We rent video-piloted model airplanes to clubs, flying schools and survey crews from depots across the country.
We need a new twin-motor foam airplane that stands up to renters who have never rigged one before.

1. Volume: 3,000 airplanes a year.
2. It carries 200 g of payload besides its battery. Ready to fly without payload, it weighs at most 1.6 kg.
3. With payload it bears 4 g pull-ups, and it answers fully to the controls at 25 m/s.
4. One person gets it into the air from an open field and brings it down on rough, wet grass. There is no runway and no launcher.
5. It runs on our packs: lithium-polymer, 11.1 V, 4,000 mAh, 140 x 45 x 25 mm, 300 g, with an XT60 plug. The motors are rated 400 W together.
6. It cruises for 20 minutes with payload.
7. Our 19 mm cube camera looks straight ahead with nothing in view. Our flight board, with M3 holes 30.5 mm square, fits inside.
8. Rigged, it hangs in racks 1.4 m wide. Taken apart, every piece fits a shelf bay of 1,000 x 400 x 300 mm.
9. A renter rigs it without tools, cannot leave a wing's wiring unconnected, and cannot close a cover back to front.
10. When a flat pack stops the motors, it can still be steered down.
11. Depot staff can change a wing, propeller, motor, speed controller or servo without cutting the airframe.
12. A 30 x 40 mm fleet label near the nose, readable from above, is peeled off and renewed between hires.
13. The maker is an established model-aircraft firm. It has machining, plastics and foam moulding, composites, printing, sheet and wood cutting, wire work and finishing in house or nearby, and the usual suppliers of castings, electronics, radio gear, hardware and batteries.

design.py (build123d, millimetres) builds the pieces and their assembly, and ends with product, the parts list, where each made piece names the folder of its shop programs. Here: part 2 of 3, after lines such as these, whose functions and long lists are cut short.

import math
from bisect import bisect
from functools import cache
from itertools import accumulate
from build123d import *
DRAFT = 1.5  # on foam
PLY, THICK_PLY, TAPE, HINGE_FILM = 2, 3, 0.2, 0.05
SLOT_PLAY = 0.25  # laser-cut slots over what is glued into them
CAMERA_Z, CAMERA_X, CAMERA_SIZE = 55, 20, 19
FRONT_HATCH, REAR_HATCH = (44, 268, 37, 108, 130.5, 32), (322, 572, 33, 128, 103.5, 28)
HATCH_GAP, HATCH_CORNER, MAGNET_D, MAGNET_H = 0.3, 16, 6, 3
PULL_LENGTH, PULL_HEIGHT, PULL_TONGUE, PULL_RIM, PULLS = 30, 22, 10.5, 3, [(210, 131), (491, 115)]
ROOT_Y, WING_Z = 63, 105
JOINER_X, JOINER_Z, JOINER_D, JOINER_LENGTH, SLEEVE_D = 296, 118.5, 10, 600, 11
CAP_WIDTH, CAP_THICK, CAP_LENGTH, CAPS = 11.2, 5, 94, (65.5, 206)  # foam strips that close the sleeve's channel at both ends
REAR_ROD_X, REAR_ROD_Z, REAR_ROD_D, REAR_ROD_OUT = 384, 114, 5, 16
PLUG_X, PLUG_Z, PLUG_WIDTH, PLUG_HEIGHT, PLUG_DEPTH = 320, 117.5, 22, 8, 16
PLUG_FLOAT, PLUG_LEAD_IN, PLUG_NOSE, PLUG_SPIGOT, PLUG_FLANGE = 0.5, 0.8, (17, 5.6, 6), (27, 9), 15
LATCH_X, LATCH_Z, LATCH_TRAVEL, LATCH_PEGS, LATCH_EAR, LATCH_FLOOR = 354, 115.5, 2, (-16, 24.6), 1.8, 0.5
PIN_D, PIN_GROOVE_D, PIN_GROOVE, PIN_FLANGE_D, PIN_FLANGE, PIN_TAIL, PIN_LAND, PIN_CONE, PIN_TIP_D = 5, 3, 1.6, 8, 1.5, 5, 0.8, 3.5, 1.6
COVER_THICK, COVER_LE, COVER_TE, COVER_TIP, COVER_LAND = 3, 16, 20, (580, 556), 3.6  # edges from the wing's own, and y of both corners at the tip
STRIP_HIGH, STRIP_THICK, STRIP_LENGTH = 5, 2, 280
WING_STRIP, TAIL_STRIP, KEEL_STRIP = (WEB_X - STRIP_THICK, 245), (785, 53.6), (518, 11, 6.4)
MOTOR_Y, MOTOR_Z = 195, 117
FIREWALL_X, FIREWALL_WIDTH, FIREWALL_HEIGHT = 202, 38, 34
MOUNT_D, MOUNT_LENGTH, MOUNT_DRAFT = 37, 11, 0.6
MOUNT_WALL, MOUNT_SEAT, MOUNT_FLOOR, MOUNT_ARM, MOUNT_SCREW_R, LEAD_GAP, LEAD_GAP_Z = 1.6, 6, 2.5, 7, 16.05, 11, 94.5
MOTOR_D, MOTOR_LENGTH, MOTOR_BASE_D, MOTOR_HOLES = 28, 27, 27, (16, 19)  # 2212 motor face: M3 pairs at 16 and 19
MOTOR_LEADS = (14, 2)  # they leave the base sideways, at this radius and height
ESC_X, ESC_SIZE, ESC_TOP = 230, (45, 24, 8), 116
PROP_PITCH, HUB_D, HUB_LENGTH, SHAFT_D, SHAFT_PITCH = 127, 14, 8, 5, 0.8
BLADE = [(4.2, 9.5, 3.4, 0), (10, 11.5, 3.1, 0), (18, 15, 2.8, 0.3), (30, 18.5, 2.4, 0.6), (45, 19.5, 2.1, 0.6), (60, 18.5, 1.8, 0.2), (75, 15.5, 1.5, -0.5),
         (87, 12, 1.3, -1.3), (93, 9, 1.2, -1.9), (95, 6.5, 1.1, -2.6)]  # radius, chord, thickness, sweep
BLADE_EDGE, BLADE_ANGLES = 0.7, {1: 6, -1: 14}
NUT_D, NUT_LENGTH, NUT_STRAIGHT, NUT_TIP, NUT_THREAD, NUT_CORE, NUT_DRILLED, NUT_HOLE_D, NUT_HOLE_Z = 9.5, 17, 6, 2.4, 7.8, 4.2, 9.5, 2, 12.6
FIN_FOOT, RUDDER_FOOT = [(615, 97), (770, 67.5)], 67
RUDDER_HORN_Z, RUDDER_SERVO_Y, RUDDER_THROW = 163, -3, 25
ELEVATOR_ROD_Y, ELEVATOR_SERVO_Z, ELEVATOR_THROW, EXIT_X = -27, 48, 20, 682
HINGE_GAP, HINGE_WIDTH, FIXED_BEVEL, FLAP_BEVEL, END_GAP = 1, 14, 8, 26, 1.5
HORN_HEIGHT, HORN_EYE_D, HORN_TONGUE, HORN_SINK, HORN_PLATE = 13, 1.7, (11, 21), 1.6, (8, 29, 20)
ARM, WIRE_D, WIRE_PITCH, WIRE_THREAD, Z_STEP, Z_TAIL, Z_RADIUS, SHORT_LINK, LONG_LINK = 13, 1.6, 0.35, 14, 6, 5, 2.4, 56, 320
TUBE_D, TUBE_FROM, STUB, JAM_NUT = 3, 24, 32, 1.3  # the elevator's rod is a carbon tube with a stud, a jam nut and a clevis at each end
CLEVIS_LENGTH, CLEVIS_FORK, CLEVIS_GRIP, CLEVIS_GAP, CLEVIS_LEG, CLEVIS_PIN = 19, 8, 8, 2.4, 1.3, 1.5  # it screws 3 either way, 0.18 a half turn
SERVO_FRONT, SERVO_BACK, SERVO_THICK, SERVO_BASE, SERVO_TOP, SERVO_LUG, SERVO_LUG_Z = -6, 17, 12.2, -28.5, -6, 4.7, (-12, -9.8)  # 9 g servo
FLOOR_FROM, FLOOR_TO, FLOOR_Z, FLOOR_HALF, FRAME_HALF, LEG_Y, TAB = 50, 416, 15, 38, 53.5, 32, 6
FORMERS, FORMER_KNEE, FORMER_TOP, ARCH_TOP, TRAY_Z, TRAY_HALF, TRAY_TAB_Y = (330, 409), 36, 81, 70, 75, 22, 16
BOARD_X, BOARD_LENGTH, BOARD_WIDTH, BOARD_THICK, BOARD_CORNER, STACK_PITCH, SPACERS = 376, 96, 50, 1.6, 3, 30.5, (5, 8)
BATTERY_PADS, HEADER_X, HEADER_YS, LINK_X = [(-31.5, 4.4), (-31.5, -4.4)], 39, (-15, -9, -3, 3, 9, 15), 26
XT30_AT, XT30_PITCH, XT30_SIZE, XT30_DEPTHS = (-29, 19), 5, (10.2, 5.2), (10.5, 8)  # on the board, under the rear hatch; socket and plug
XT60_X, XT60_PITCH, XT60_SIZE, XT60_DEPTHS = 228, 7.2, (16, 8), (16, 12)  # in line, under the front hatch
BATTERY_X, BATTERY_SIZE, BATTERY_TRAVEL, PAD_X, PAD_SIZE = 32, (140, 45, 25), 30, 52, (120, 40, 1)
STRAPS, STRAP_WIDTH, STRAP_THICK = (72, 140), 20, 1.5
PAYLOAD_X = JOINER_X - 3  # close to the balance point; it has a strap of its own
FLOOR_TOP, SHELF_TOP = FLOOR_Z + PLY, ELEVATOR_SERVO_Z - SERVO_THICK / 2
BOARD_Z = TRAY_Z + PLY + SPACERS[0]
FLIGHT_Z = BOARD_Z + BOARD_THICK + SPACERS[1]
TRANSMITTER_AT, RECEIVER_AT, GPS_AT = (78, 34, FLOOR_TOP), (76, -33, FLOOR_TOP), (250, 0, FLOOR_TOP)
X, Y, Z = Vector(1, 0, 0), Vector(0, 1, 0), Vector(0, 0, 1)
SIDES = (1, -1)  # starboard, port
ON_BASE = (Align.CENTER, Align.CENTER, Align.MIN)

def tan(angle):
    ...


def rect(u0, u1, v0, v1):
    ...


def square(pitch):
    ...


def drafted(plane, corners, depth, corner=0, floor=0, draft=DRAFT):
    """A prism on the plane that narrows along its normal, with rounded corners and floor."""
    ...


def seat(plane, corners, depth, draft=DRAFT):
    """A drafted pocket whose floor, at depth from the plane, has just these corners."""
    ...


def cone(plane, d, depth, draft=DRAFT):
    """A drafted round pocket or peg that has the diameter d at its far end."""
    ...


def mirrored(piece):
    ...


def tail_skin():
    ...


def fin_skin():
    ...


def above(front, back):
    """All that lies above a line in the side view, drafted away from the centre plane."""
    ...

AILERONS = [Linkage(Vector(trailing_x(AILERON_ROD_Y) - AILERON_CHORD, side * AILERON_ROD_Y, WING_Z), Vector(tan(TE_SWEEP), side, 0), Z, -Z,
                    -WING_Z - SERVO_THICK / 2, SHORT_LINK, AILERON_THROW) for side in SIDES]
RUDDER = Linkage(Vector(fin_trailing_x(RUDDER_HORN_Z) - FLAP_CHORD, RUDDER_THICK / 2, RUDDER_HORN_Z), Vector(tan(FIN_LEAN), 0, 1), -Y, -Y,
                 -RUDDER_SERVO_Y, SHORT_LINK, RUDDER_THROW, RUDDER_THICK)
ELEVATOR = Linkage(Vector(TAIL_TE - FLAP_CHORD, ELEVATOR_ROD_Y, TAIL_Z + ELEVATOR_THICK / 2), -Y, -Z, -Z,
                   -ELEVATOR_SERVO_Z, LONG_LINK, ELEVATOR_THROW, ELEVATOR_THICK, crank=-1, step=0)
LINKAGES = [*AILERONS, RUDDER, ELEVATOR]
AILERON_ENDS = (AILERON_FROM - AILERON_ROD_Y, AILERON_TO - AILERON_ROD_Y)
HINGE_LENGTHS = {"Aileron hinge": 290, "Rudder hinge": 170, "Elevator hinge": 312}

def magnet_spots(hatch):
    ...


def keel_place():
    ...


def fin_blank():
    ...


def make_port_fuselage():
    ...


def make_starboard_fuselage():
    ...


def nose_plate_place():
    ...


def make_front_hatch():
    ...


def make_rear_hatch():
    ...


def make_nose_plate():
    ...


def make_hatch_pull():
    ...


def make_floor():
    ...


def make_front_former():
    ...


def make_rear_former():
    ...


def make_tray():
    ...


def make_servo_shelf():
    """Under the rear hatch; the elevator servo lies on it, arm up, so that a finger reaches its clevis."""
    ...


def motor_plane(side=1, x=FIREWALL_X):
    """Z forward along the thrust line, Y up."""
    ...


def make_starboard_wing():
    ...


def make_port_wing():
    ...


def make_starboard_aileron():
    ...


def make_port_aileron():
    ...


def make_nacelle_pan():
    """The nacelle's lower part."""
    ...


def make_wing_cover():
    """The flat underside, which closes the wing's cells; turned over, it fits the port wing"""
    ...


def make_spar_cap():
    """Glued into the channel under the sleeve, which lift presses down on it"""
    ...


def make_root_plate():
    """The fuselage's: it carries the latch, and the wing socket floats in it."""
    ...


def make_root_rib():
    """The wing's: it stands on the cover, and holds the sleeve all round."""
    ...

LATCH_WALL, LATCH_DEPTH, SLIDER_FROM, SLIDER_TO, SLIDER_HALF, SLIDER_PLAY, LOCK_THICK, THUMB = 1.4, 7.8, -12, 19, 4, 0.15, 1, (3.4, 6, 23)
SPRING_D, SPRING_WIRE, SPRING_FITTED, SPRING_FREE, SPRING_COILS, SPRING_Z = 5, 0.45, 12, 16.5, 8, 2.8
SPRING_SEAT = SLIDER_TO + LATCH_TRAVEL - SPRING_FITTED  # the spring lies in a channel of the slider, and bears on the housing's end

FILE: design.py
THUMB_X = SPRING_SEAT - THUMB[0]
LOCK_FROM, LOCK_TO = SLIDER_FROM + 1.5, THUMB_X + 1.5
LATCH_EARS = rect(LATCH_PEGS[0] - LATCH_EAR, LATCH_PEGS[1] + LATCH_EAR, -2.8, 2.8)


def latch_outline(grow):
    """The housing seen along the pin."""
    wall = LATCH_WALL + grow
    return rect(SLIDER_FROM - wall, SLIDER_TO + LATCH_TRAVEL + wall, -SLIDER_HALF - 0.2 - wall, SLIDER_HALF + 0.2 + wall)


def make_latch_floor():
    with BuildPart() as floor:
        with BuildSketch():
            Polygon(*latch_outline(0), align=None)
            Polygon(*LATCH_EARS, align=None)
            Circle(PIN_D / 2 + 0.2, mode=Mode.SUBTRACT)
            with Locations([(u, 0) for u in LATCH_PEGS]):
                Circle(2.1 / 2, mode=Mode.SUBTRACT)
        extrude(amount=LATCH_FLOOR)
    return floor.part


def latch_housing_outside():
    with BuildPart() as body:
        add(drafted(Plane.XY, latch_outline(0.05), LATCH_DEPTH + LATCH_WALL, draft=0.7))
        add(drafted(Plane.XY, LATCH_EARS, LATCH_WALL, 1.5))
    return body.part


def latch_housing_rooms():
    window = rect(THUMB_X - 0.4, SPRING_SEAT + LATCH_TRAVEL + 0.4, -THUMB[1] / 2 - 0.4, THUMB[1] / 2 + 0.4)
    return [seat(Plane.XY.offset(-0.5), latch_outline(-LATCH_WALL), LATCH_DEPTH + 0.5, 0.7), drafted(Plane.XY.offset(1), window, LATCH_DEPTH + LATCH_WALL, draft=0.7)]


def latch_pegs():
    return [cone(Plane((u, 0, 0), z_dir=-Z), 1.9, LATCH_FLOOR + PLY - 0.2) for u in LATCH_PEGS]


def make_latch_housing():
    with BuildPart() as housing:
        add(latch_housing_outside())
        for room in latch_housing_rooms():
            add(room, mode=Mode.SUBTRACT)
        add(latch_pegs())
    return housing.part


def slider_outside():
    with BuildPart() as body:
        add(drafted(Plane.XY.offset(SLIDER_PLAY), rect(SLIDER_FROM, SLIDER_TO, -SLIDER_HALF, SLIDER_HALF), LATCH_DEPTH - 0.35, draft=0.6))
        add(drafted(Plane.XY.offset(LATCH_DEPTH - 0.4), rect(THUMB_X, SPRING_SEAT, -THUMB[1] / 2, THUMB[1] / 2), THUMB[2] - LATCH_DEPTH, draft=0.6))
    return body.part


def slider_rooms():
    """The lock plate's bed, room for the pin's head, and the spring's channel."""
    half = SPRING_D / 2 + 0.2
    return [seat(Plane.XY, rect(LOCK_FROM - 0.05, LOCK_TO + 0.05, -6, 6), LOCK_THICK + SLIDER_PLAY),
            seat(Plane.XY, rect(LOCK_FROM + 0.5, THUMB_X, -half, half), LATCH_DEPTH - 1.4, 0.7),
            seat(Plane.XY, rect(SPRING_SEAT, SLIDER_TO + 1, -half, half), SPRING_Z + half + 0.2, 0.7)]


def make_latch_slider():
    with BuildPart() as slider:
        add(slider_outside())
        for room in slider_rooms():
            add(room, mode=Mode.SUBTRACT)
    return slider.part


def make_lock_plate():
    reach = PIN_GROOVE_D / 2 + 0.1  # its edge stands this far from the pin's axis
    with BuildPart() as plate:
        with BuildSketch():
            with Locations(((LOCK_FROM + LOCK_TO) / 2, 0)):
                RectangleRounded(LOCK_TO - LOCK_FROM, 2 * SLIDER_HALF, 0.6)
            with Locations((reach - 3.4, 0)):
                SlotOverall(6.8, PIN_D + 0.6, mode=Mode.SUBTRACT)
        extrude(amount=LOCK_THICK)
    return plate.part


def pin_profile():
    """Radius and height, from the tail to the tip; z = 0 bears on the back of the root rib."""
    r, groove = PIN_D / 2, 2 * PLY + LATCH_FLOOR
    head = groove + PIN_GROOVE + PIN_LAND
    return [(r - 0.4, -PIN_FLANGE - PIN_TAIL), (r, -PIN_FLANGE - PIN_TAIL + 0.4), (r, -PIN_FLANGE), (PIN_FLANGE_D / 2, -PIN_FLANGE), (PIN_FLANGE_D / 2, 0), (r, 0),
            (r, groove), (PIN_GROOVE_D / 2, groove), (PIN_GROOVE_D / 2, groove + PIN_GROOVE), (r, groove + PIN_GROOVE), (r, head), (PIN_TIP_D / 2, head + PIN_CONE)]


def turned(profile):
    with BuildPart() as piece:
        with BuildSketch(Plane.XZ):
            with BuildLine():
                Polyline((0, profile[0][1]), *profile, (0, profile[-1][1]), close=True)
            make_face()
        revolve(axis=Axis.Z)
    return piece.part


def make_latch_pin():
    return turned(pin_profile())


def tube(outside, inside, length):
    with BuildPart() as piece:
        with BuildSketch():
            Circle(outside / 2)
            if inside:
                Circle(inside / 2, mode=Mode.SUBTRACT)
        extrude(amount=length)
    return piece.part


def carbon_bar(outside, inside, length):
    """Both ends are chamfered to find their holes."""
    with BuildPart() as bar:
        add(tube(outside, inside, length))
        chamfer(bar.edges().filter_by(GeomType.CIRCLE).group_by(SortBy.RADIUS)[-1], 0.6)
    return bar.part


def make_latch_spring():
    return tube(SPRING_D, SPRING_D - 2 * SPRING_WIRE, SPRING_FITTED)


# ---------------------------------------------------------------- tail

@cache
def make_fin():
    start = RUDDER.lead_exit() - RUDDER.aft * 3
    groove = [(start.X - 2.5, start.Z + 2.5), (start.X + 5, start.Z + 1), (start.X + 4, start.Z - 4), (start.X - 1.5, start.Z - 5), (681, 76), (677, 76)]
    with BuildPart() as fin:
        add(fin_blank())
        add(RUDDER.cutter(-FIXED_BEVEL, -130, 130), mode=Mode.SUBTRACT)
        add(RUDDER.servo_pocket(), mode=Mode.SUBTRACT)
        add(seat(Plane((0, -16, 0), x_dir=X, z_dir=Y), [(x, -z) for x, z in groove], 16 + RUDDER_SERVO_Y + 1.2), mode=Mode.SUBTRACT)  # for the servo's lead
    return fin.part


@cache
def make_rudder():
    with BuildPart() as flap:
        add(fin_skin())
        add(RUDDER.cutter(FLAP_BEVEL, -130, 130), mode=Mode.INTERSECT)
        add(above((700, RUDDER_FOOT), (800, RUDDER_FOOT + 0.5)), mode=Mode.INTERSECT)
        add(RUDDER.horn_pocket(), mode=Mode.SUBTRACT)
    return flap.part


def tail_strip_slit():
    return seat(Plane.XY.offset(TAIL_STRIP[1] - 3), rect(TAIL_STRIP[0], TAIL_STRIP[0] + STRIP_THICK, -STRIP_LENGTH / 2, STRIP_LENGTH / 2), STRIP_HIGH + 3)


@cache
def make_tailplane():
    with BuildPart() as tailplane:
        add(tail_skin())
        add(ELEVATOR.cutter(-FIXED_BEVEL, -220, 220), mode=Mode.SUBTRACT)
        add(tail_strip_slit(), mode=Mode.SUBTRACT)
    return tailplane.part


@cache
def make_elevator():
    with BuildPart() as flap:
        add(tail_skin())
        add(ELEVATOR.cutter(FLAP_BEVEL, -220, 220), mode=Mode.INTERSECT)
        add(ELEVATOR.horn_pocket(), mode=Mode.SUBTRACT)
    return flap.part


# ---------------------------------------------------------------- horns and rods

def make_horn():
    """x aft from the hinge, y out of the flap."""
    front, back = HORN_TONGUE
    with BuildPart() as horn:
        with BuildSketch():
            Polygon((front, -HORN_SINK), (back, -HORN_SINK), (back, PLY), (back + 5, PLY), (back + 5, PLY + 2), (1.4, HORN_HEIGHT + 3.2), (-2.2, HORN_HEIGHT - 2.7),
                    (front - 3, PLY + 1.5), (front - 3, PLY), (front, PLY), align=None)
            with Locations((0, HORN_HEIGHT)):
                Circle(3.5)
                Circle(HORN_EYE_D / 2, mode=Mode.SUBTRACT)
        extrude(amount=PLY)
    return horn.part


def make_horn_plate():
    front, back, width = HORN_PLATE
    with BuildPart() as plate:
        with BuildSketch():
            with Locations(((front + back) / 2, 0)):
                RectangleRounded(back - front, width, 2)
            with Locations((sum(HORN_TONGUE) / 2, 0)):
                Rectangle(HORN_TONGUE[1] - HORN_TONGUE[0] + SLOT_PLAY, PLY + SLOT_PLAY, mode=Mode.SUBTRACT)
        extrude(amount=PLY)
    return plate.part


ROD_REACH = SHORT_LINK - CLEVIS_LENGTH + CLEVIS_GRIP


def make_pushrod():
    """Along X from the Z-bend, which passes through the servo arm, to an M1.6 thread for the clevis."""
    with BuildPart() as rod:
        with BuildLine():
            FilletPolyline((-Z_TAIL, 0, -Z_STEP), (0, 0, -Z_STEP), (0, 0, 0), (ROD_REACH, 0, 0), radius=Z_RADIUS)
        with BuildSketch(Plane((-Z_TAIL, 0, -Z_STEP), z_dir=X)):
            Circle(WIRE_D / 2)
        sweep()
    return rod.part


# ---------------------------------------------------------------- propeller drive; z = 0 is the rear face, Z points forward

def motor_holes():
    return [(r / 2 * math.cos(a), r / 2 * math.sin(a)) for k, r in enumerate(MOTOR_HOLES * 2) for a in [math.radians(45 + 90 * k)]]


MOUNT_SCREWS = square(MOUNT_SCREW_R * math.sqrt(2))


def make_firewall():
    with BuildPart() as wall:
        with BuildSketch():
            RectangleRounded(FIREWALL_WIDTH, FIREWALL_HEIGHT, 4)
            with Locations(MOUNT_SCREWS):
                Circle(3.1 / 2, mode=Mode.SUBTRACT)
            Circle(9.5, mode=Mode.SUBTRACT)  # lets the motor's air out
        extrude(amount=THICK_PLY)
    return wall.part


def mount_outside():
    """A cross, which pilots the motor's base, in a ring that ends short of the bell."""
    r, lean = MOUNT_D / 2, MOUNT_LENGTH * tan(MOUNT_DRAFT)
    pilot, down = MOTOR_BASE_D / 2 + 0.1, lambda u, v, z: Plane((u, v, z), x_dir=X, z_dir=-Z)
    with BuildPart() as mount:
        with BuildSketch() as cross:
            for angle in (45, -45):
                Rectangle(MOUNT_D - MOUNT_WALL, MOUNT_ARM, rotation=angle)
            fillet(cross.vertices().filter_by(lambda v: math.hypot(v.X, v.Y) < MOUNT_ARM), 2.5)
        extrude(amount=MOUNT_LENGTH, taper=MOUNT_DRAFT)
        add(turned([(pilot, MOUNT_SEAT), (pilot + lean / 2, MOUNT_LENGTH - 0.3), (pilot + 0.35, MOUNT_LENGTH)]), mode=Mode.SUBTRACT)
        with BuildSketch(Plane.XZ):
            Polygon((r - MOUNT_WALL, 0), (r, 0), (r - lean, MOUNT_LENGTH), (r - MOUNT_WALL + lean, MOUNT_LENGTH), align=None)
        revolve(axis=Axis.Z)
        add(seat(down(0, -r, MOUNT_LENGTH + 1), rect(-LEAD_GAP / 2, LEAD_GAP / 2, -3, 3), MOUNT_LENGTH + 2, MOUNT_DRAFT), mode=Mode.SUBTRACT)
        for spots, d in (([(0, 0)], 8), (motor_holes(), 3.3), (MOUNT_SCREWS, 2.2)):  # shaft's circlip, M3, M2
            add([cone(down(u, v, MOUNT_LENGTH), d, MOUNT_LENGTH, MOUNT_DRAFT) for u, v in spots], mode=Mode.SUBTRACT)
    return mount.part


def mount_room():
    """Behind the floor, for the motor screws' heads and the air."""
    return cone(Plane.XY.offset(-1), MOTOR_BASE_D - 0.6, MOUNT_SEAT - MOUNT_FLOOR + 1, MOUNT_DRAFT)


def make_motor_mount():
    with BuildPart() as mount:
        add(mount_outside())
        add(mount_room(), mode=Mode.SUBTRACT)
    return mount.part


def blade_chord(radius, chord, sweep):
    """Middle and half chord of a blade's section; the pitch flattens towards the hub."""
    angle = min(math.atan(PROP_PITCH / (2 * math.pi * radius)), math.radians(8 + 1.5 * radius))
    return Vector(radius, sweep * math.cos(angle), sweep * math.sin(angle)), Vector(0, math.cos(angle), math.sin(angle)) * (chord / 2)


@cache
def blade():
    sections = []
    for radius, chord, thick, sweep in BLADE:
        middle, half = blade_chord(radius, chord, sweep)
        belly = 0.5 if radius < 15 else 0.2
        sides = [Edge.make_spline([middle + half * u + Z * (way * (BLADE_EDGE / 2 + (thick - BLADE_EDGE) * share * h))
                                   for u, h in ((1, 0), (0.8, 0.55), (0.35, 1), (-0.3, 0.75), (-1, 0))], parameters=[0, 0.16, 0.4, 0.69, 1])
                 for way, share in ((1, 1 - belly), (-1, belly))]
        sections.append(Wire([*sides, *(Edge.make_line(sides[0] @ t, sides[1] @ t) for t in (0, 1))]))
    return Solid.make_loft(sections)


@cache
def make_port_propeller():
    """7.5 x 5 inch, three blades; it turns anticlockwise seen from the front. z = 0 is the hub's middle."""
    with BuildPart() as propeller:
        with BuildSketch():
            Circle(HUB_D / 2)
        extrude(amount=HUB_LENGTH / 2, both=True, taper=1)
        with PolarLocations(0, 3):
            add(blade())
        Cylinder(SHAFT_D / 2 + 0.05, HUB_LENGTH, mode=Mode.SUBTRACT)
    return propeller.part


def make_starboard_propeller():
    return mirrored(make_port_propeller())


def spinner_nut():
    r, core = NUT_D / 2, NUT_CORE / 2
    with BuildPart() as nut:
        with BuildSketch(Plane.XZ):
            with BuildLine():
                Polyline((r, NUT_STRAIGHT), (r, 0), (SHAFT_D / 2, 0), (SHAFT_D / 2, NUT_THREAD), (core, NUT_THREAD), (core, NUT_DRILLED),
                         (0, NUT_DRILLED + core / tan(70)), (0, NUT_LENGTH), (NUT_TIP / 2, NUT_LENGTH))
                TangentArc((r, NUT_STRAIGHT), (NUT_TIP / 2, NUT_LENGTH), tangent=(0, 1))
            make_face()
        revolve(axis=Axis.Z)
        with Locations(Plane.XZ.shift_origin((0, 0, NUT_HOLE_Z))):
            Cylinder(NUT_HOLE_D / 2, NUT_D, mode=Mode.SUBTRACT)  # for a tommy bar
    return nut.part


def make_port_spinner_nut():
    return spinner_nut()


def make_starboard_spinner_nut():
    """Its thread is left-handed, so that the propeller's drag tightens it."""
    return spinner_nut()


def make_power_board():
    """With the flight boards' standard holes, 30.5 square for M3, eyes for the battery's pigtail and holes for two XT30 sockets"""
    with BuildPart() as board:
        with BuildSketch():
            RectangleRounded(BOARD_LENGTH, BOARD_WIDTH, BOARD_CORNER)
            with Locations(square(STACK_PITCH)):
                Circle(1.6, mode=Mode.SUBTRACT)
            with Locations(BATTERY_PADS):
                Circle(1.5, mode=Mode.SUBTRACT)
            with Locations([(XT30_AT[0] + way * XT30_PITCH / 2, side * XT30_AT[1]) for way in SIDES for side in SIDES]):
                Circle(0.9, mode=Mode.SUBTRACT)
        extrude(amount=BOARD_THICK)
    return board.part


# ---------------------------------------------------------------- bought parts

def boxes(*spans, less=()):
    """A simple part from blocks, each (x0, x1, y0, y1, z0, z1)."""
    with BuildPart() as part:
        for group, mode in ((spans, Mode.ADD), (less, Mode.SUBTRACT)):
            for x0, x1, y0, y1, z0, z1 in group:
                with Locations((x0, y0, z0)):
                    Box(x1 - x0, y1 - y0, z1 - z0, align=Align.MIN, mode=mode)
    return part.part


def make_motor_stator():
    r, (reach, high) = MOTOR_BASE_D / 2, MOTOR_LEADS
    with BuildPart() as stator:
        add(boxes((-4, 4, -reach, 1 - r, high - 1.5, high + 1.5)))  # sleeve of the three leads
        add(turned([(r, 0), (r, 6), (11, 7.5), (4.5, 7.5), (4.5, 9), (11, 9), (11, 20), (4.5, 20), (4.5, 20.5)]))  # base, bearing tube, wound pack
        Cylinder(1.6, MOTOR_LENGTH, align=ON_BASE, mode=Mode.SUBTRACT)
        with Locations(motor_holes()):
            Cylinder(1.5, 4.5, align=ON_BASE, mode=Mode.SUBTRACT)
    return stator.part


def make_motor_rotor():
    r = MOTOR_D / 2
    with BuildPart() as rotor:
        add(turned([(1.58, 0.3), (1.58, 20.7), (4, 20.7), (4, 22), (11.3, 21), (11.3, 8.5), (r, 8.5), (r, 21.5), (r - 2.5, 24.3), (5.5, 25), (5.5, MOTOR_LENGTH),
                    (SHAFT_D / 2, MOTOR_LENGTH), (SHAFT_D / 2, MOTOR_LENGTH + HUB_LENGTH + 6), (2, MOTOR_LENGTH + HUB_LENGTH + 6.5)]))  # shaft, magnet bell, M5 stud
        with Locations((0, 0, 20)), PolarLocations(8.5, 6):
            Cylinder(2.2, 6, align=ON_BASE, mode=Mode.SUBTRACT)  # cooling holes
    return rotor.part


def make_servo_case():
    half = SERVO_THICK / 2
    with BuildPart() as case:
        add(boxes((SERVO_FRONT, SERVO_BACK, -half, half, SERVO_BASE, SERVO_TOP), (SERVO_FRONT - SERVO_LUG, SERVO_BACK + SERVO_LUG, -half, half, *SERVO_LUG_Z)))
        for x, r in ((0, 5.8), (6, 2.8)):
            with Locations((x, 0, SERVO_TOP)):
                Cylinder(r, 3.4, align=ON_BASE)  # gear tower
        with Locations([(x, 0, SERVO_LUG_Z[0]) for x in (SERVO_FRONT - 2.5, SERVO_BACK + 2.5)]):
            Cylinder(1, 3, align=ON_BASE, mode=Mode.SUBTRACT)
        with Locations((0, 0, -10)):
            Cylinder(2.43, 10, align=ON_BASE, mode=Mode.SUBTRACT)
    return case.part


def make_servo_output():
    with BuildPart() as spline:
        add(turned([(2.4, -9.9), (2.4, 0)]))
        with Locations((0, 0, -4.5)):
            Cylinder(1, 5, align=ON_BASE, mode=Mode.SUBTRACT)
    return spline.part


def make_servo_arm():
    with BuildPart() as arm:
        with BuildSketch():
            Circle(3.4)
            with Locations((ARM, 0)):
                Circle(2)
            make_hull()
        extrude(amount=0.8, both=True)
        add(turned([(3.4, -2.3), (3.4, 0.9)]))
        add(turned([(2.4, -3), (2.4, 0), (1.1, 0), (1.1, 2)]), mode=Mode.SUBTRACT)
        with Locations([(ARM - 2.5 * k, 0) for k in range(3)]):
            Cylinder(WIRE_D / 2 + 0.05, 3, mode=Mode.SUBTRACT)
    return arm.part


def make_clevis():
    """Screwed on its rod along Z. One leg carries the pin, along Y, which snaps into the other; a band slides up and keeps them shut."""
    gap, wide, nose = CLEVIS_GAP / 2, CLEVIS_GAP / 2 + CLEVIS_LEG, 2.6
    half = [(1.8, -CLEVIS_LENGTH), (1.8, -CLEVIS_FORK - 4), (wide, -CLEVIS_FORK - 1), (wide, nose), (gap, nose), (gap, -CLEVIS_FORK)]
    with BuildPart() as clevis:
        with BuildSketch(Plane.YZ):
            Polygon(*half, *[(-u, v) for u, v in half[::-1]], align=None)
        extrude(amount=1.9, both=True)
        with Locations(Plane.XZ):
            Cylinder(CLEVIS_PIN / 2, 2 * wide)
        with Locations((0, 0, -CLEVIS_LENGTH)):
            Cylinder(WIRE_D / 2, CLEVIS_LENGTH - CLEVIS_FORK, align=ON_BASE, mode=Mode.SUBTRACT)
        with BuildSketch(Plane.XY.offset(-CLEVIS_FORK)):
            RectangleRounded(4.6, 2 * wide + 0.8, 0.6)
            Rectangle(3.8, CLEVIS_GAP, mode=Mode.SUBTRACT)
        extrude(amount=2)
    return clevis.part


def screw(d, length, head, height, socket, domed=False):
    with BuildPart() as piece:
        top = [(head / 2, height * 0.3), (head * 0.42, height * 0.7), (head * 0.27, height)] if domed else [(head / 2, height - 0.2), (head / 2 - 0.2, height)]
        add(turned([(d * 0.38, -length), (d / 2, d * 0.12 - length), (d / 2, 0), (head / 2, 0), *top]))
        with BuildSketch(Plane.XY.offset(height)):
            if socket:
                RegularPolygon(socket / 2, 6, major_radius=False)
            else:
                Rectangle(head / 2, d / 5)
                Rectangle(d / 5, head / 2)
        extrude(amount=-height * 0.55, mode=Mode.SUBTRACT)
    return piece.part


def flanged_nut(d, barrel, length, flange, thick):
    with BuildPart() as nut:
        add(turned([(flange / 2, -thick), (flange / 2, 0), (barrel / 2, 0), (barrel / 2, length)]))
        Cylinder(d / 2, 8, mode=Mode.SUBTRACT)
    return nut.part


def hex_nut(d, flats, high):
    with BuildPart() as nut:
        with BuildSketch():
            RegularPolygon(flats / 2, 6, major_radius=False)
            Circle(d / 2, mode=Mode.SUBTRACT)
        extrude(amount=high)
    return nut.part


def make_camera():
    with BuildPart() as camera:
        Box(CAMERA_SIZE, CAMERA_SIZE, CAMERA_SIZE, align=(Align.CENTER, Align.CENTER, Align.MAX))
        add(turned([(6, 0), (6, 3), (7, 3), (7, 6), (4, 7)]))
    return camera.part


def make_flight_board():
    with BuildPart() as board:
        with BuildSketch():
            RectangleRounded(37, 37, 3)
            with Locations(square(STACK_PITCH)):
                Circle(1.6, mode=Mode.SUBTRACT)
        extrude(amount=BOARD_THICK)
        sockets = [(u - 4.5, u + 4.5, *sorted((side * 14, side * 18.5)), 1, 4.6) for u in (-5.5, 5.5) for side in SIDES]
        add(boxes(*sockets, (14, 18.5, -6, 6, 1, 4.6), (-5, 5, -5, 5, 1, 3), (-12, -9, -2, 2, 1, 2.6), (-18.5, -13.5, -4.5, 4.5, 1, 4.8)))
    return board.part


def make_battery():
    with BuildPart() as battery:
        Box(*BATTERY_SIZE, align=(Align.MIN, Align.CENTER, Align.MIN))
        fillet(battery.edges().filter_by(Axis.X), 3)
    return battery.part


def make_strap():
    """A loop round the battery, its pad and the floor, drawn alike for the payload; z = 0 is the floor's underside."""
    high = PLY + PAD_SIZE[2] + BATTERY_SIZE[2]
    with BuildPart() as strap:
        with BuildSketch(Plane.YZ):
            with Locations((0, high / 2)):
                RectangleRounded(BATTERY_SIZE[1] + 2 * STRAP_THICK, high + 2 * STRAP_THICK, 2)
                RectangleRounded(BATTERY_SIZE[1], high, 0.5, mode=Mode.SUBTRACT)
        extrude(amount=STRAP_WIDTH / 2, both=True)
    return strap.part


def make_transmitter():
    with BuildPart() as unit:
        Box(30, 7, 20, align=ON_BASE)
        with Locations((-10, 0, 0)):
            Cylinder(2.5, 52, align=ON_BASE)  # aerial
    return unit.part


def make_belly_tape():
    with BuildPart() as tape:
        with BuildSketch(Plane.YZ):
            edge = 15 * tan(DRAFT)
            Polygon((0, 0), (15, edge), (15, edge + TAPE + 0.05), (0, TAPE + 0.05), (-15, edge + TAPE + 0.05), (-15, edge), align=None)
        extrude(amount=180)
    return tape.part


def hinge_tape(name):
    return boxes((-HINGE_WIDTH / 2, HINGE_WIDTH / 2, -HINGE_LENGTHS[name] / 2, HINGE_LENGTHS[name] / 2, 0, HINGE_FILM))


def plug(width, height, depth, nose):
    """A keyed plug along Z from its mating face; with nose < 0 the socket that takes it."""
    play = 0.05 * (nose < 0)
    w, h = width / 2 - 1.5 + play, height / 2 - 1.2 + play
    body, core, key = (-width / 2, width / 2, -height / 2, height / 2, 0, depth), (-w, w, -h, h), (w - 2 + 2 * play, w, -h, -h + 1.5 - 2 * play)
    if nose > 0:
        return boxes(body, (*core, -nose, 0), less=[(*key, -nose, 0)])
    with BuildPart() as socket:
        add(boxes(body, less=[(*core, 0, 0.2 - nose)]))
    return socket.part


def make_wing_socket():
    """It floats in the root plate's window, between its flange and two snap arms, and its funnel finds the plug; z = 0 is the plate's outer face."""
    w, (wide, high, long) = PLUG_WIDTH / 2, PLUG_NOSE
    barb, root = w + PLUG_FLOAT + 0.8, PLUG_DEPTH - 2
    half = [(w + 2, -1), (w + 2, 0), (w, 0), (w, PLY - 0.4), (w - 1.5, PLY - 0.4), (w - 1.5, root), (w - 0.5, root), (w - 0.5, PLY + 0.1), (barb, PLY + 0.1),
            (barb, PLY + 0.6), (w + 0.3, PLY + 4), (w + 0.3, PLUG_DEPTH)]
    with BuildPart() as socket:
        with BuildSketch(Plane.XZ):
            Polygon(*half, *[(-u, v) for u, v in half[::-1]], align=None)
        extrude(amount=PLUG_HEIGHT / 2, both=True)
        with Locations((0, 0, -1)):
            Box(wide + 0.1, high + 0.1, long + 0.2, align=ON_BASE, mode=Mode.SUBTRACT)
        chamfer(socket.faces().sort_by(Axis.Z)[0].inner_wires()[0].edges(), PLUG_LEAD_IN)
    return socket.part


def make_wing_plug():
    """Its flange lies on the back of the root rib, its spigot in the window; z = 0 is the rib's outer face."""
    with BuildPart() as body:
        for size, start, end in ((PLUG_NOSE[:2], 1 - PLUG_NOSE[2], 1), (PLUG_SPIGOT, 1, PLY), ((PLUG_SPIGOT[0], PLUG_FLANGE), PLY, PLY + 1.2),
                                 ((PLUG_WIDTH, PLUG_HEIGHT), PLY, PLUG_DEPTH)):
            with Locations((0, 0, start)):
                Box(*size, end - start, align=ON_BASE)
        chamfer(body.edges().group_by(Axis.Z)[0], PLUG_LEAD_IN)
    return body.part


# ---------------------------------------------------------------- places

def at(origin, x_dir, z_dir):
    return Plane(origin, x_dir=x_dir, z_dir=z_dir).location


def latch_place(side):
    return at((LATCH_X, side * (ROOT_Y - PLY - LATCH_FLOOR), LATCH_Z), X, Y * -side)


def root_plate_place(y):
    """The plate lies between y and y + PLY."""
    return Plane.XZ.offset(-y - PLY).location


def xt30_face(side):
    return Vector(BOARD_X + XT30_AT[0], side * XT30_AT[1], BOARD_Z + BOARD_THICK + XT30_DEPTHS[0])


def clevis_place(link, spot, way):
    return at(spot, link.way.cross(link.shaft), link.way * way)


def motor_place(side, forward=0.0):
    return motor_plane(side, FIREWALL_X - forward).location


def rotor_place(side, forward):
    angle = math.radians(BLADE_ANGLES[side])
    return at((FIREWALL_X - MOUNT_SEAT - forward, side * MOTOR_Y, MOTOR_Z), (0, math.sin(angle), math.cos(angle)), -X)


# ---------------------------------------------------------------- the product's lists

WINGS = [(1, 1, "Starboard", "starboard wing"), (2, -1, "Port", "port wing")]  # copy number, side, name, body
# number, body, flap, carrier, its piece, hinge, pieces of the rod
FLAPS = [(1, "starboard aileron", "Starboard aileron-1", "starboard wing", "Wing cover-1", "Aileron hinge-1", ["Pushrod-1"]),
         (2, "port aileron", "Port aileron-1", "port wing", "Wing cover-2", "Aileron hinge-2", ["Pushrod-2"]),
         (3, "rudder", "Rudder-1", "fuselage", "Fin-1", "Rudder hinge-1", ["Pushrod-3"]),
         (4, "elevator", "Elevator-1", "fuselage", "Tailplane-1", "Elevator hinge-1", ["Pushrod tube-1", "Pushrod end-1", "Pushrod end-2", "Jam nut-1", "Jam nut-2", "Clevis-5"])]
HALVES, FRAMES = ["Starboard fuselage-1", "Port fuselage-1"], ["Front former-1", "Rear former-1"]
MOTOR = "brushless outrunner motor 2212, 1100 rpm/V, 11.1 V, 200 W, 18 A, paired with right- and left-hand studs"
SERVO = "micro servo 9 g, 5 V, 0.2 N m, 180 deg of travel, 500 deg/s"


def copies(name, first, count):
    return [f"{name}-{first + k}" for k in range(count)]


def two(name, n):
    return copies(name, 2 * n - 1, 2)


def four(name, n):
    return copies(name, 4 * n - 3, 4)


def made(name, material, finish, **more):
    return {name: {"folder": name.lower().replace(" ", "_"), "material": material, "finish": finish, **more}}


def bought(name, what, finish, material, grams, **more):
    return {name: {"bought": what, "finish": finish, "material": material, "grams": grams, **more}}


def thread(male, d, pitch, start, end, u=0, v=0, along=Z, **more):
    return {"male": male, "d": d, "pitch": pitch, "from": [*(Vector(u, v) + along * start)], "to": [*(Vector(u, v) + along * end)], **more}


def put(names, way, travel):
    return {"put": [names] if isinstance(names, str) else names, "from": way, "travel": travel}


def lead(d, colours, body, start, *points, end, side=1, across=None):
    """The cores of a cable through points, with the directions in which it starts and ends, side by side along across; side = -1 mirrors it to port."""
    points, colours, spread = [Vector(p) for p in points], colours.split(), []
    ways = [way.normalized() for way in (start, *((b - a).normalized() + (c - b).normalized() for a, b, c in zip(points, points[1:], points[2:])), end)]
    for way in ways:
        across = (across - way * across.dot(way)).normalized() if len(colours) > 1 else Z
        spread.append(across * (d * 1.05))
    flip = lambda v: [round(v.X, 2), round(v.Y * side, 2), round(v.Z, 2)]
    return [{"d": d, "finish": colour + " rubber", "through": [[body, flip(p + step * (k - (len(colours) - 1) / 2)), flip(way)] for p, way, step in zip(points, ways, spread)]}
            for k, colour in enumerate(colours)]


def power_leads():
    board, tail, lying = BOARD_Z + BOARD_THICK, BATTERY_X + BATTERY_SIZE[0], FLOOR_TOP + XT60_SIZE[1] / 2
    for colour, way, (u, v) in zip(("red", "black"), SIDES, BATTERY_PADS):  # both have slack to lift the XT60 out of the hatch
        x, apart = XT60_X - way * XT60_PITCH / 2, way * 2.2
        yield from lead(3.4, colour, "fuselage", X, (tail, apart, FLOOR_TOP + 13), (tail + 20 + apart, apart - 10, 48), (tail + 30 + apart, apart - 36, 58),
                        (x - 6, apart - 42, 32), (x, -XT60_DEPTHS[1], lying), end=Y)
        yield from lead(3.4, colour, "fuselage", Y, (x, XT60_DEPTHS[0], lying), (x + 4, 40 + 2 * apart, 36), (x + 26, 22 + 2 * apart, 68), (FORMERS[0] - 30, v, 91),
                        (BOARD_X + u - 14, v, board + 13.5), (BOARD_X + u, v, board), end=-Z)
    for n, side, name, wing in WINGS:
        for colour, way, across in zip(("red", "black"), SIDES, (-7, -3)):
            x, start = PLUG_X + across, xt30_face(1) + (-way * XT30_PITCH / 2, 0, XT30_DEPTHS[1])
            yield from lead(2.4, colour, "fuselage", Z, start, start + (-10, -2 * way, 12 - 1.2 * way), (x + 2.5, 30 - 2 * way, 115), (x, ROOT_Y - PLUG_DEPTH, PLUG_Z), end=Y, side=side)
            yield from lead(2.4, colour, wing, Y, (x, ROOT_Y + PLUG_DEPTH, PLUG_Z), (x + 2, MOTOR_Y - 42, 114), (x + 2, MOTOR_Y - 11 + across, 111),
                            (JOINER_X + 9, MOTOR_Y + across + 3, 110.5), (ESC_X + ESC_SIZE[0], MOTOR_Y + across + 3, 110.5), end=-X, side=side)
        for k in (-1, 0, 1):
            start = Vector(FIREWALL_X - MOUNT_SEAT - MOTOR_LEADS[1], MOTOR_Y + 2.5 * k, MOTOR_Z - MOTOR_LEADS[0])
            yield from lead(2.4, "black", wing, -Z, start, start + (2.1, 0, -5), start + (7.2, 0, -7.1), start + (15, 0, -6), (ESC_X, MOTOR_Y + 7 * k, ESC_TOP - 4), end=X, side=side)

def signal_leads():
    x, top, deck = BOARD_X + HEADER_X, BOARD_Z + BOARD_THICK + 16.5, FLIGHT_Z + 3
    servo, throttle, video, data = "orange red brown", "white black", "yellow red black", "white red black"
    for n, side, name, wing in WINGS:
        for cores, y, pin, run in ((throttle, HEADER_YS[5], 3, (27.5, 107.5)), (servo, HEADER_YS[4], 7, (31.5, 103))):
            yield from lead(1, cores, "fuselage", Z, (x, y, top), (x - 7, y + 1, run[1] + 2), (x - 32, run[0] - 3, run[1]), (PLUG_X + pin + 14, *run), (PLUG_X + pin, run[0] + 7, 114),
                            (PLUG_X + pin, ROOT_Y - PLUG_DEPTH, PLUG_Z), end=Y, side=side, across=Y)
        yield from lead(1, throttle, wing, Y, (PLUG_X + 3, ROOT_Y + PLUG_DEPTH, PLUG_Z), (PLUG_X + 3, MOTOR_Y - 42, 114), (PLUG_X + 3, MOTOR_Y - 8, 110.6),
                        (JOINER_X + 12, MOTOR_Y + 6, 110.5), (ESC_X + ESC_SIZE[0], MOTOR_Y + 6, 110.5), end=-X, side=side, across=Z)
        end = AILERONS[0].lead_exit()
        yield from lead(1, servo, wing, Y, (PLUG_X + 7, ROOT_Y + PLUG_DEPTH, PLUG_Z), (PLUG_X + 6, MOTOR_Y - 42, 114), (PLUG_X + 6, MOTOR_Y + 5, 110.6),
                        (PLUG_X + 6, end.Y - 20, 110.6), (PLUG_X + 6, end.Y - 10, 110.6), (PLUG_X + 15, end.Y - 1, end.Z), end, end=X, side=side, across=Z)
    aft = lambda y: [(x, y, top), (x + 8, y, top + 6)]
    end = ELEVATOR.lead_exit()
    yield from lead(1, servo, "fuselage", Z, *aft(HEADER_YS[3]), (450, 4, 88), (end.X - 20, end.Y + 1, end.Z + 5), end, end=X, across=X)
    end = RUDDER.lead_exit()
    yield from lead(1, servo, "fuselage", Z, *aft(HEADER_YS[2]), (470, -3, 96), (550, -3, 84), (660, -3.5, 78), (676, -3.6, 78), (682.4, -3.6, 82.5), (689, -3.6, 95),
                    (end.X - 13.2, -3.6, end.Z - 16.2), (end.X - 6.5, -3.6, end.Z - 3.5), end, end=RUDDER.aft, across=X)
    yield from lead(1, data, "fuselage", Z, (BOARD_X + LINK_X, 0, top - 16.5), (BOARD_X + LINK_X, 0, deck - 4.5), (BOARD_X + 18.5, 0, deck), end=-X, across=Y)
    front, back = (BOARD_X - 5.5, 18.5, deck), (BOARD_X + 5.5, 18.5, deck)  # the flight board's sockets
    over = [(FORMERS[0], 32, 87), (BOARD_X - 18, 30, 93), front]
    yield from lead(1, video, "fuselage", X, (CAMERA_X + CAMERA_SIZE, 0, CAMERA_Z), (85, 20, 62), (180, 40, 76), *over, end=-Y, side=-1, across=Y)
    yield from lead(1, video, "fuselage", Z, Vector(TRANSMITTER_AT) + (8, 0, 20), (104, 40, 58), (180, 42, 76), *over, end=-Y, across=Y)
    beside = [(FORMERS[0], 39, 88), (BOARD_X - 8, 36, 93), back]
    yield from lead(1, data, "fuselage", Z, (RECEIVER_AT[0] + 10, -RECEIVER_AT[1], FLOOR_TOP + 22), (104, 44, 54), (180, 47, 72), *beside, end=-Y, side=-1, across=Y)
    yield from lead(1, data, "fuselage", Y, Vector(GPS_AT) + (0, 11, 2.5), (270, 38, 30), (312, 38, 72), *beside, end=-Y, across=X)  # round the payload


def servo_steps(n, link):
    """The arm goes on the centred servo; the elevator's takes a clevis."""
    return {"group": f"servo {n}", "steps": [{"put": [f"Servo-{n}", f"Servo output-{n}"]}, put(f"Servo arm-{n}", link.shaft, 8), put(f"Arm screw-{n}", link.shaft, 8),
                                             *([put("Clevis-5", link.crank, 10)] if link is ELEVATOR else [])]}


def flap_steps(n, link):
    """The elevator's rod is glued up on the bench, fed through the tail's slot and screwed into the servo's clevis. Each clevis springs open for its horn."""
    _, _, flap, _, _, hinge, rod = FLAPS[n - 1]
    return [put("@elevator rod", link.way, LONG_LINK) if link is ELEVATOR else {"put": rod, "in_place": "threaded"}, put(f"Clevis-{n}", link.way, 12),
            put(hinge, link.tape.z_dir, 10), put(flap, link.aft, 60), put(f"Horn plate-{n}", link.face.x_dir, 40), put(f"Horn-{n}", link.face.z_dir, 25)]


def wing_steps(n, side, name, wing):
    link, inward = AILERONS[n - 1], Y * -side
    return [{"group": f"root rib {n}", "steps": [{"put": [f"Root rib-{n}"]}, put(f"Latch pin-{n}", -inward, 15), put(f"Wing plug-{n}", -inward, 15)]},
            {"group": f"firewall {n}", "steps": [{"put": [f"Firewall-{n}"]}, put(four("Blind nut", n), X, 6)]},
            {"group": f"motor {n}", "steps": [{"put": [f"Motor mount-{n}"]}, put([f"Motor stator-{n}", f"{name} motor rotor-1"], -X, 15), put(four("Motor screw", n), X, 12)]},
            servo_steps(n, link),
            {"group": wing, "steps": [
                {"put": [f"{name} wing-1"]}, put([f"Sleeve-{n}", f"Carbon strip-{n + 2}"], -Z, 25), put(f"@root rib {n}", inward, 25), put(two("Spar cap", n), -Z, 10),
                put(f"@firewall {n}", -Z, 40), put(f"Wing cover-{n}", -Z, 10), put(f"Nacelle pan-{n}", -Z, 15), put(f"Speed controller-{n}", -Z, 40), put(f"@servo {n}", -Z, 20), *flap_steps(n, link),
                put(f"@motor {n}", -X, 20), put(four("Mount screw", n), -X, 40),
                *([put("Joiner-1", inward, 240)] if side > 0 else [])]},
            {"group": f"latch {n}", "steps": [
                {"put": [f"Latch housing-{n}"]}, put(f"Latch slider-{n}", -inward, 40), put(f"Latch spring-{n}", -inward, 12), put(f"Lock plate-{n}", -inward, 6),
                put(f"Latch floor-{n}", -inward, 6), put(f"Root plate-{n}", -inward, 6), put(f"Wing socket-{n}", -inward, 20)]}]


if __name__ == "__main__":
    root_plate, root_rib, pull, pan, cover, cap = make_root_plate(), make_root_rib(), make_hatch_pull(), make_nacelle_pan(), make_wing_cover(), make_spar_cap()
    housing, slider, lock, pin, spring = make_latch_housing(), make_latch_slider(), make_lock_plate(), make_latch_pin(), make_latch_spring()
    latch_floor, firewall, mount, stator = make_latch_floor(), make_firewall(), make_motor_mount(), make_motor_stator()
    case, output, arm, horn, horn_plate, clevis = make_servo_case(), make_servo_output(), make_servo_arm(), make_horn(), make_horn_plate(), make_clevis()
    rod, strap, aileron_hinge = make_pushrod(), make_strap(), hinge_tape("Aileron hinge")
    blind_nut, nut = flanged_nut(2, 3, 2.6, 6, 0.6), flanged_nut(3, 4.1, 1.8, 7, 1.5)
    motor_screw, mount_screw, arm_screw, stack_screw = screw(3, 6, 5.7, 1.65, 2, True), screw(2, 16, 3.8, 2, 1.5), screw(2, 4, 4, 1.6, 0, True), screw(3, 20, 5.6, 2.4, 0, True)
    magnet, short_spacer, spacer = tube(MAGNET_D, 0, MAGNET_H), *(tube(6, 3.2, high) for high in SPACERS)
    sleeve = tube(SLEEVE_D, JOINER_D + 0.15, JOINER_LENGTH / 2 - ROOT_Y)
    stud, jam_nut = turned([(0.6, -STUB), (WIRE_D / 2, 0.2 - STUB), (WIRE_D / 2, 0)]), hex_nut(WIRE_D, 3.2, JAM_NUT)
    rod_ends = [clevis_place(ELEVATOR, ELEVATOR.tip, -1), clevis_place(ELEVATOR, ELEVATOR.eye, 1)]
    strip = boxes((0, STRIP_LENGTH, -STRIP_THICK / 2, STRIP_THICK / 2, 0, STRIP_HIGH))
    wing_plug, wing_socket = make_wing_plug(), make_wing_socket()
    power_socket, power_plug, xt60_face = plug(*XT30_SIZE, XT30_DEPTHS[0], -5), plug(*XT30_SIZE, XT30_DEPTHS[1], 5), (XT60_X, 0, FLOOR_TOP + XT60_SIZE[1] / 2)
    controller = boxes((0, ESC_SIZE[0], -ESC_SIZE[1] / 2, ESC_SIZE[1] / 2, -ESC_SIZE[2], 0))
    lead_plug = boxes((-3.9, 3.9, -1.3, 1.3, 0, 16.5))
    stack = [Pos(BOARD_X + u, v, 0) for u, v in square(STACK_PITCH)]
    spots = magnet_spots(FRONT_HATCH) + magnet_spots(REAR_HATCH)
    assembly = Compound(children=[
        Location() * make_port_fuselage(),  # Port fuselage-1
        Location() * make_starboard_fuselage(),  # Starboard fuselage-1
        Location() * make_front_hatch(),  # Front hatch-1
        Location() * make_rear_hatch(),  # Rear hatch-1
        nose_plate_place() * make_nose_plate(),  # Nose plate-1
        *[at((x, PLY / 2, z), X, -Y) * pull for x, z in PULLS],  # Hatch pull
        *[Pos(spot - Z * drop) * magnet for drop in (MAGNET_H, 0) for spot in spots],  # Magnet
        Pos(0, 0, FLOOR_Z) * make_floor(),  # Floor-1
        at((FORMERS[0], 0, 0), Y, X) * make_front_former(),  # Front former-1
        at((FORMERS[1], 0, 0), Y, X) * make_rear_former(),  # Rear former-1
        Pos(0, 0, SHELF_TOP - PLY) * make_servo_shelf(),  # Servo shelf-1
        Pos(BOARD_X, 0, TRAY_Z) * make_tray(),  # Tray-1
        Pos(150, 0, 0) * make_belly_tape(),  # Belly tape-1
        keel_place() * strip,  # Carbon strip-1
        at((TAIL_STRIP[0] + STRIP_THICK / 2, -STRIP_LENGTH / 2, TAIL_STRIP[1]), Y, Z) * strip,  # Carbon strip-2
        *[at((WING_STRIP[0] + STRIP_THICK / 2, side * WING_STRIP[1], WING_Z + COVER_THICK), Y * side, Z) * strip for side in SIDES],  # Carbon strip
        Location() * make_starboard_wing(),  # Starboard wing-1
        Location() * make_port_wing(),  # Port wing-1
        Location() * make_starboard_aileron(),  # Starboard aileron-1
        Location() * make_port_aileron(),  # Port aileron-1
        *[Pos(0, side * MOTOR_Y, 0) * pan for side in SIDES],  # Nacelle pan
        *[at((0, 0, WING_Z + COVER_THICK * (side < 0)), X, Z * side) * cover for side in SIDES],  # Wing cover
        *[Pos(JOINER_X, side * y - CAP_LENGTH * (side < 0), WING_Z + COVER_THICK) * cap for side in SIDES for y in CAPS],  # Spar cap
        *[root_plate_place(y) * root_plate for y in (ROOT_Y - PLY, -ROOT_Y)],  # Root plate
        *[root_plate_place(y) * root_rib for y in (ROOT_Y, -ROOT_Y - PLY)],  # Root rib
        at((JOINER_X, -JOINER_LENGTH / 2, JOINER_Z), X, Y) * carbon_bar(JOINER_D, JOINER_D - 2, JOINER_LENGTH),  # Joiner-1
        at((REAR_ROD_X, -ROOT_Y - REAR_ROD_OUT, REAR_ROD_Z), X, Y) * carbon_bar(REAR_ROD_D, 0, 2 * (ROOT_Y + REAR_ROD_OUT)),  # Rear rod-1
        *[at((JOINER_X, side * ROOT_Y, JOINER_Z), X, Y * side) * sleeve for side in SIDES],  # Sleeve
        *[latch_place(side) * Pos(0, 0, -LATCH_FLOOR) * latch_floor for side in SIDES],  # Latch floor
        *[latch_place(side) * housing for side in SIDES],  # Latch housing
        *[latch_place(side) * slider for side in SIDES],  # Latch slider
        *[latch_place(side) * Pos(0, 0, SLIDER_PLAY) * lock for side in SIDES],  # Lock plate
        *[latch_place(side) * at((SPRING_SEAT, 0, SPRING_Z), Z, X) * spring for side in SIDES],  # Latch spring
        *[latch_place(side) * Pos(0, 0, -2 * PLY - LATCH_FLOOR) * pin for side in SIDES],  # Latch pin
        *[at((PLUG_X, side * ROOT_Y, PLUG_Z), X, Y * -side) * wing_socket for side in SIDES],  # Wing socket
        *[at((PLUG_X, side * ROOT_Y, PLUG_Z), X, Y * side) * wing_plug for side in SIDES],  # Wing plug
        Location() * make_fin(),  # Fin-1
        Location() * make_rudder(),  # Rudder-1
        Location() * make_tailplane(),  # Tailplane-1
        Location() * make_elevator(),  # Elevator-1
        *[Pos(link.shaft * (sum(AILERON_ENDS) / 2)) * link.tape.location * aileron_hinge for link in AILERONS],  # Aileron hinge
        Pos(RUDDER.shaft * 2) * RUDDER.tape.location * hinge_tape("Rudder hinge"),  # Rudder hinge-1
        Pos(0, -ELEVATOR_ROD_Y, 0) * ELEVATOR.tape.location * hinge_tape("Elevator hinge"),  # Elevator hinge-1
        *[link.servo.location * case for link in LINKAGES],  # Servo
        *[link.servo.location * output for link in LINKAGES],  # Servo output
        *[at(link.servo.origin, link.crank, link.shaft) * arm for link in LINKAGES],  # Servo arm
        *[link.servo.location * Pos(0, 0, 0.9) * arm_screw for link in LINKAGES],  # Arm screw
        *[at(link.tip, link.way, link.shaft) * rod for link in (*AILERONS, RUDDER)],  # Pushrod
        at(ELEVATOR.tip + ELEVATOR.way * TUBE_FROM, Y, ELEVATOR.way) * tube(TUBE_D, WIRE_D + 0.1, LONG_LINK - 2 * TUBE_FROM),  # Pushrod tube-1
        *[end * Pos(0, 0, CLEVIS_GRIP - CLEVIS_LENGTH) * stud for end in rod_ends],  # Pushrod end
        *[end * Pos(0, 0, -CLEVIS_LENGTH - JAM_NUT) * jam_nut for end in rod_ends],  # Jam nut
        *[clevis_place(link, link.eye, 1) * clevis for link in LINKAGES],  # Clevis
        rod_ends[0] * clevis,  # Clevis-5
        *[link.face.location * Plane.XZ.offset(-PLY / 2).location * horn for link in LINKAGES],  # Horn
        *[link.face.location * horn_plate for link in LINKAGES],  # Horn plate
        *[motor_place(side, -THICK_PLY) * firewall for side in SIDES],  # Firewall
        *[motor_place(side, -THICK_PLY) * Pos(u, v, 0) * blind_nut for side in SIDES for u, v in MOUNT_SCREWS],  # Blind nut
        *[motor_place(side) * mount for side in SIDES],  # Motor mount
        *[motor_place(side, MOUNT_LENGTH) * Pos(u, v, 0) * mount_screw for side in SIDES for u, v in MOUNT_SCREWS],  # Mount screw
        *[motor_place(side, MOUNT_SEAT - MOUNT_FLOOR) * Pos(u, v, 0) * Rot(180, 0, 0) * motor_screw for side in SIDES for u, v in motor_holes()],  # Motor screw
        *[motor_place(side, MOUNT_SEAT) * stator for side in SIDES],  # Motor stator
        rotor_place(1, 0) * make_motor_rotor(),  # Starboard motor rotor-1
        rotor_place(-1, 0) * make_motor_rotor(),  # Port motor rotor-1
        rotor_place(1, MOTOR_LENGTH + HUB_LENGTH / 2) * make_starboard_propeller(),  # Starboard propeller-1
        rotor_place(-1, MOTOR_LENGTH + HUB_LENGTH / 2) * make_port_propeller(),  # Port propeller-1
        rotor_place(1, MOTOR_LENGTH + HUB_LENGTH) * Rot(0, 0, 35) * make_starboard_spinner_nut(),  # Starboard spinner nut-1
        rotor_place(-1, MOTOR_LENGTH + HUB_LENGTH) * Rot(0, 0, 35) * make_port_spinner_nut(),  # Port spinner nut-1
        *[Pos(ESC_X, side * MOTOR_Y, ESC_TOP) * controller for side in SIDES],  # Speed controller
        Pos(BOARD_X, 0, BOARD_Z) * make_power_board(),  # Power board-1
        Pos(BOARD_X, 0, FLIGHT_Z) * make_flight_board(),  # Flight board-1
        *[place * Pos(0, 0, TRAY_Z + PLY) * short_spacer for place in stack],  # Short spacer
        *[place * Pos(0, 0, BOARD_Z + BOARD_THICK) * spacer for place in stack],  # Spacer
        *[place * Pos(0, 0, FLIGHT_Z + BOARD_THICK) * stack_screw for place in stack],  # Stack screw
        *[place * Pos(0, 0, TRAY_Z) * nut for place in stack],  # Stack nut
        *[Pos(BOARD_X + HEADER_X, y, BOARD_Z + BOARD_THICK) * lead_plug for y in HEADER_YS],  # Lead plug
        *[at(xt30_face(side), X, -Z) * power_socket for side in SIDES],  # Power socket
        *[at(xt30_face(side), X, Z) * power_plug for side in SIDES],  # Power plug
        at(xt60_face, X, Y) * plug(*XT60_SIZE, XT60_DEPTHS[0], -7),  # Battery socket-1
        at(xt60_face, X, -Y) * plug(*XT60_SIZE, XT60_DEPTHS[1], 7),  # Battery plug-1
        Pos(PAD_X, 0, FLOOR_TOP) * boxes((0, PAD_SIZE[0], -PAD_SIZE[1] / 2, PAD_SIZE[1] / 2, 0, PAD_SIZE[2])),  # Battery pad-1
        Pos(BATTERY_X, 0, FLOOR_TOP + PAD_SIZE[2]) * make_battery(),  # Battery-1
        *[Pos(x, 0, FLOOR_Z) * strap for x in (*STRAPS, PAYLOAD_X)],  # Strap
        at((CAMERA_X, 0, CAMERA_Z), Y, -X) * make_camera(),  # Camera-1
        Pos(*TRANSMITTER_AT) * make_transmitter(),  # Video transmitter-1
        Pos(*RECEIVER_AT) * boxes((-18, 18, -4.5, 4.5, 0, 22)),  # Receiver-1
        Pos(*GPS_AT) * boxes((-11, 11, -11, 11, 0, 4), (-9, 9, -9, 9, 4, 8)),  # Satellite module-1
    ])

    product = {
        "name": "Twin-motor FPV foam airplane",
        "yearly": 3000,
        "pieces": {
            **{name: entry for piece in ("Port fuselage", "Starboard fuselage", "Front hatch", "Rear hatch", "Starboard wing", "Port wing", "Starboard aileron",
                                         "Port aileron", "Nacelle pan", "Wing cover", "Spar cap", "Fin", "Rudder", "Tailplane", "Elevator")
               for name, entry in made(piece, "foam", "#f4f5f7 plastic").items()},
            **{name: entry for piece in ("Nose plate", "Hatch pull", "Floor", "Front former", "Rear former", "Tray", "Servo shelf", "Root plate", "Root rib",
                                         "Firewall", "Horn", "Horn plate")
               for name, entry in made(piece, "plywood", "maple").items()},
            **made("Latch housing", "ABS", "black plastic"), **made("Latch slider", "acetal (POM)", "red plastic"), **made("Latch floor", "PET", "white plastic"),
            **made("Lock plate", "stainless steel 304", "stainless steel"), **made("Latch pin", "stainless steel 303", "stainless steel"),
            **made("Latch spring", "stainless steel 304", "stainless steel"),
            **made("Pushrod", "stainless steel 304", "stainless steel", threads=[thread(True, WIRE_D, WIRE_PITCH, ROD_REACH, ROD_REACH - WIRE_THREAD, along=X)]),
            **made("Motor mount", "PA6-GF30", "black plastic"),
            **made("Starboard propeller", "PA6-GF30", "#dc1018 plastic"), **made("Port propeller", "PA6-GF30", "#dc1018 plastic"),
            **{piece: entry for n, side, name, wing in WINGS for piece, entry in {
                **made(f"{name} spinner nut", "aluminium 6061-T6", "aluminium", threads=[thread(False, SHAFT_D, SHAFT_PITCH, 0, NUT_THREAD, left=side > 0)]),
                **bought(f"{name} motor rotor", MOTOR, "aluminium", "steel", 27,
                         threads=[thread(True, SHAFT_D, SHAFT_PITCH, MOTOR_LENGTH + 4, MOTOR_LENGTH + HUB_LENGTH + 6.5, left=side > 0)])}.items()},
            **made("Power board", "FR4", "green plastic"),
            **bought("Motor stator", MOTOR, "black paint", "aluminium", 30,
                     threads=[thread(False, 3, 0.5, 0, 4.5, u, v) for u, v in motor_holes()]),
            **bought("Servo", SERVO, "black plastic", "ABS", 8.5),
            **bought("Servo output", SERVO, "brass", "brass", 1, threads=[thread(False, 2, 0.4, 0, -4.5)]),
            **bought("Servo arm", "servo arm, 13 mm, for a 4.8 mm spline", "white plastic", "PA6", 0.3),
            **bought("Clevis", "nylon snap clevis M1.6, self-locking, with 1.5 mm pin and keeper band", "white plastic", "PA6", 0.3, flexible=True,
                     threads=[thread(False, WIRE_D, WIRE_PITCH, -CLEVIS_LENGTH, -CLEVIS_FORK)]),
            **bought("Speed controller", "brushless speed controller 30 A, 2 to 4 cells, low-voltage cut-off at 3.3 V a cell, 3.5 mm bullet plugs", "black plastic", "FR4", 25),
            **bought("Flight board", "flight controller 5 V with gyroscope, accelerometer and barometer, 30.5 mm holes", "blue plastic", "FR4", 9),
            **bought("Receiver", "radio receiver 2.4 GHz, 8 channels, 5 V, with failsafe", "black plastic", "ABS", 10),
            **bought("Satellite module", "GNSS module, 5 V", "grey plastic", "FR4", 8),  # no compass: an airplane takes its heading from its track
            **bought("Camera", "FPV camera 19 mm, 5 V 0.6 W", "black plastic", "ABS", 8),
            **bought("Video transmitter", "video transmitter 5.8 GHz, 5 V 2 W, with aerial", "dark grey plastic", "aluminium", 12),
            # The pack is bare, as flight packs are: nothing may switch off radio and servos in the air
            **bought("Battery", "lithium-polymer battery pack 3S 11.1 V 4000 mAh 25C, with balance lead", "blue plastic", "lithium polymer", 300),
            **bought("Battery plug", "XT60 cable plug, female, 60 A", "yellow plastic", "PA6", 4), **bought("Battery socket", "XT60 cable plug, male, 60 A", "yellow plastic", "PA6", 4),
            **bought("Power socket", "XT30 board socket, female, upright, 30 A", "yellow plastic", "PA6", 1.1),
            **bought("Power plug", "XT30 cable plug, male, 30 A", "yellow plastic", "PA6", 0.9),
            **bought("Wing plug", "blind-mate plug with flange, 2 poles of 30 A and 5 signal pins", "black plastic", "PA6", 4),
            **bought("Wing socket", "blind-mate socket, floating, snap-in, 2 poles of 30 A and 5 signal pins", "black plastic", "PA6", 4),
            **bought("Lead plug", "servo plug on its header, 3 pins at 2.54 mm, 3 A", "black plastic", "PA6", 0.7),
            **bought("Battery pad", "non-slip pad 120 x 40 x 1, self-adhesive", "black rubber", "silicone", 5.1),
            **bought("Strap", "hook-and-loop battery strap 20 x 200", "black fabric", "fabric", 3),
            **bought("Belly tape", "glass-fibre tape 30 mm, self-adhesive", "white plastic", "PET", 1, flexible=True),
            **{name: entry for tape, length in HINGE_LENGTHS.items()
               for name, entry in bought(tape, f"hinge tape 14 x {length}, film 0.05, self-adhesive", "white plastic", "PET", round(length * 0.0015, 1), flexible=True).items()},
            **bought("Joiner", "carbon tube 10 x 8 x 600", "black plastic", "carbon fibre", 26), **bought("Sleeve", "carbon tube 11 x 10.15 x 237", "black plastic", "carbon fibre", 5.2),
            **bought("Rear rod", "carbon rod 5 x 158", "black plastic", "carbon fibre", 4.8), **bought("Carbon strip", "carbon strip 5 x 2 x 280", "black plastic", "carbon fibre", 4.2),
            **bought("Pushrod tube", "carbon tube 3 x 1.7 x 272", "black plastic", "carbon fibre", 2.1),
            **bought("Short spacer", "nylon spacer 6 x 3.2 x 5", "black plastic", "PA6", 0.1), **bought("Spacer", "nylon spacer 6 x 3.2 x 8", "black plastic", "PA6", 0.2),
            **bought("Stack nut", "flanged insert nut M3", "brass", "brass", 0.5, threads=[thread(False, 3, 0.5, -1.5, 1.8)]),
            **bought("Blind nut", "blind nut M2", "zinc steel", "steel", 0.2, threads=[thread(False, 2, 0.4, -0.6, 2.6)]),
            "Magnet": {"bought": "MAGNET 6x3"}, "Pushrod end": {"bought": "ROD M1.6x32"}, "Jam nut": {"bought": "ISO4032 M1.6"}, "Arm screw": {"bought": "ISO7045 M2x4"},
            "Motor screw": {"bought": "ISO7380 M3x6"}, "Mount screw": {"bought": "ISO4762 M2x16", "finish": "blackened steel"},
            "Stack screw": {"bought": "ISO7045 M3x20"},
        },
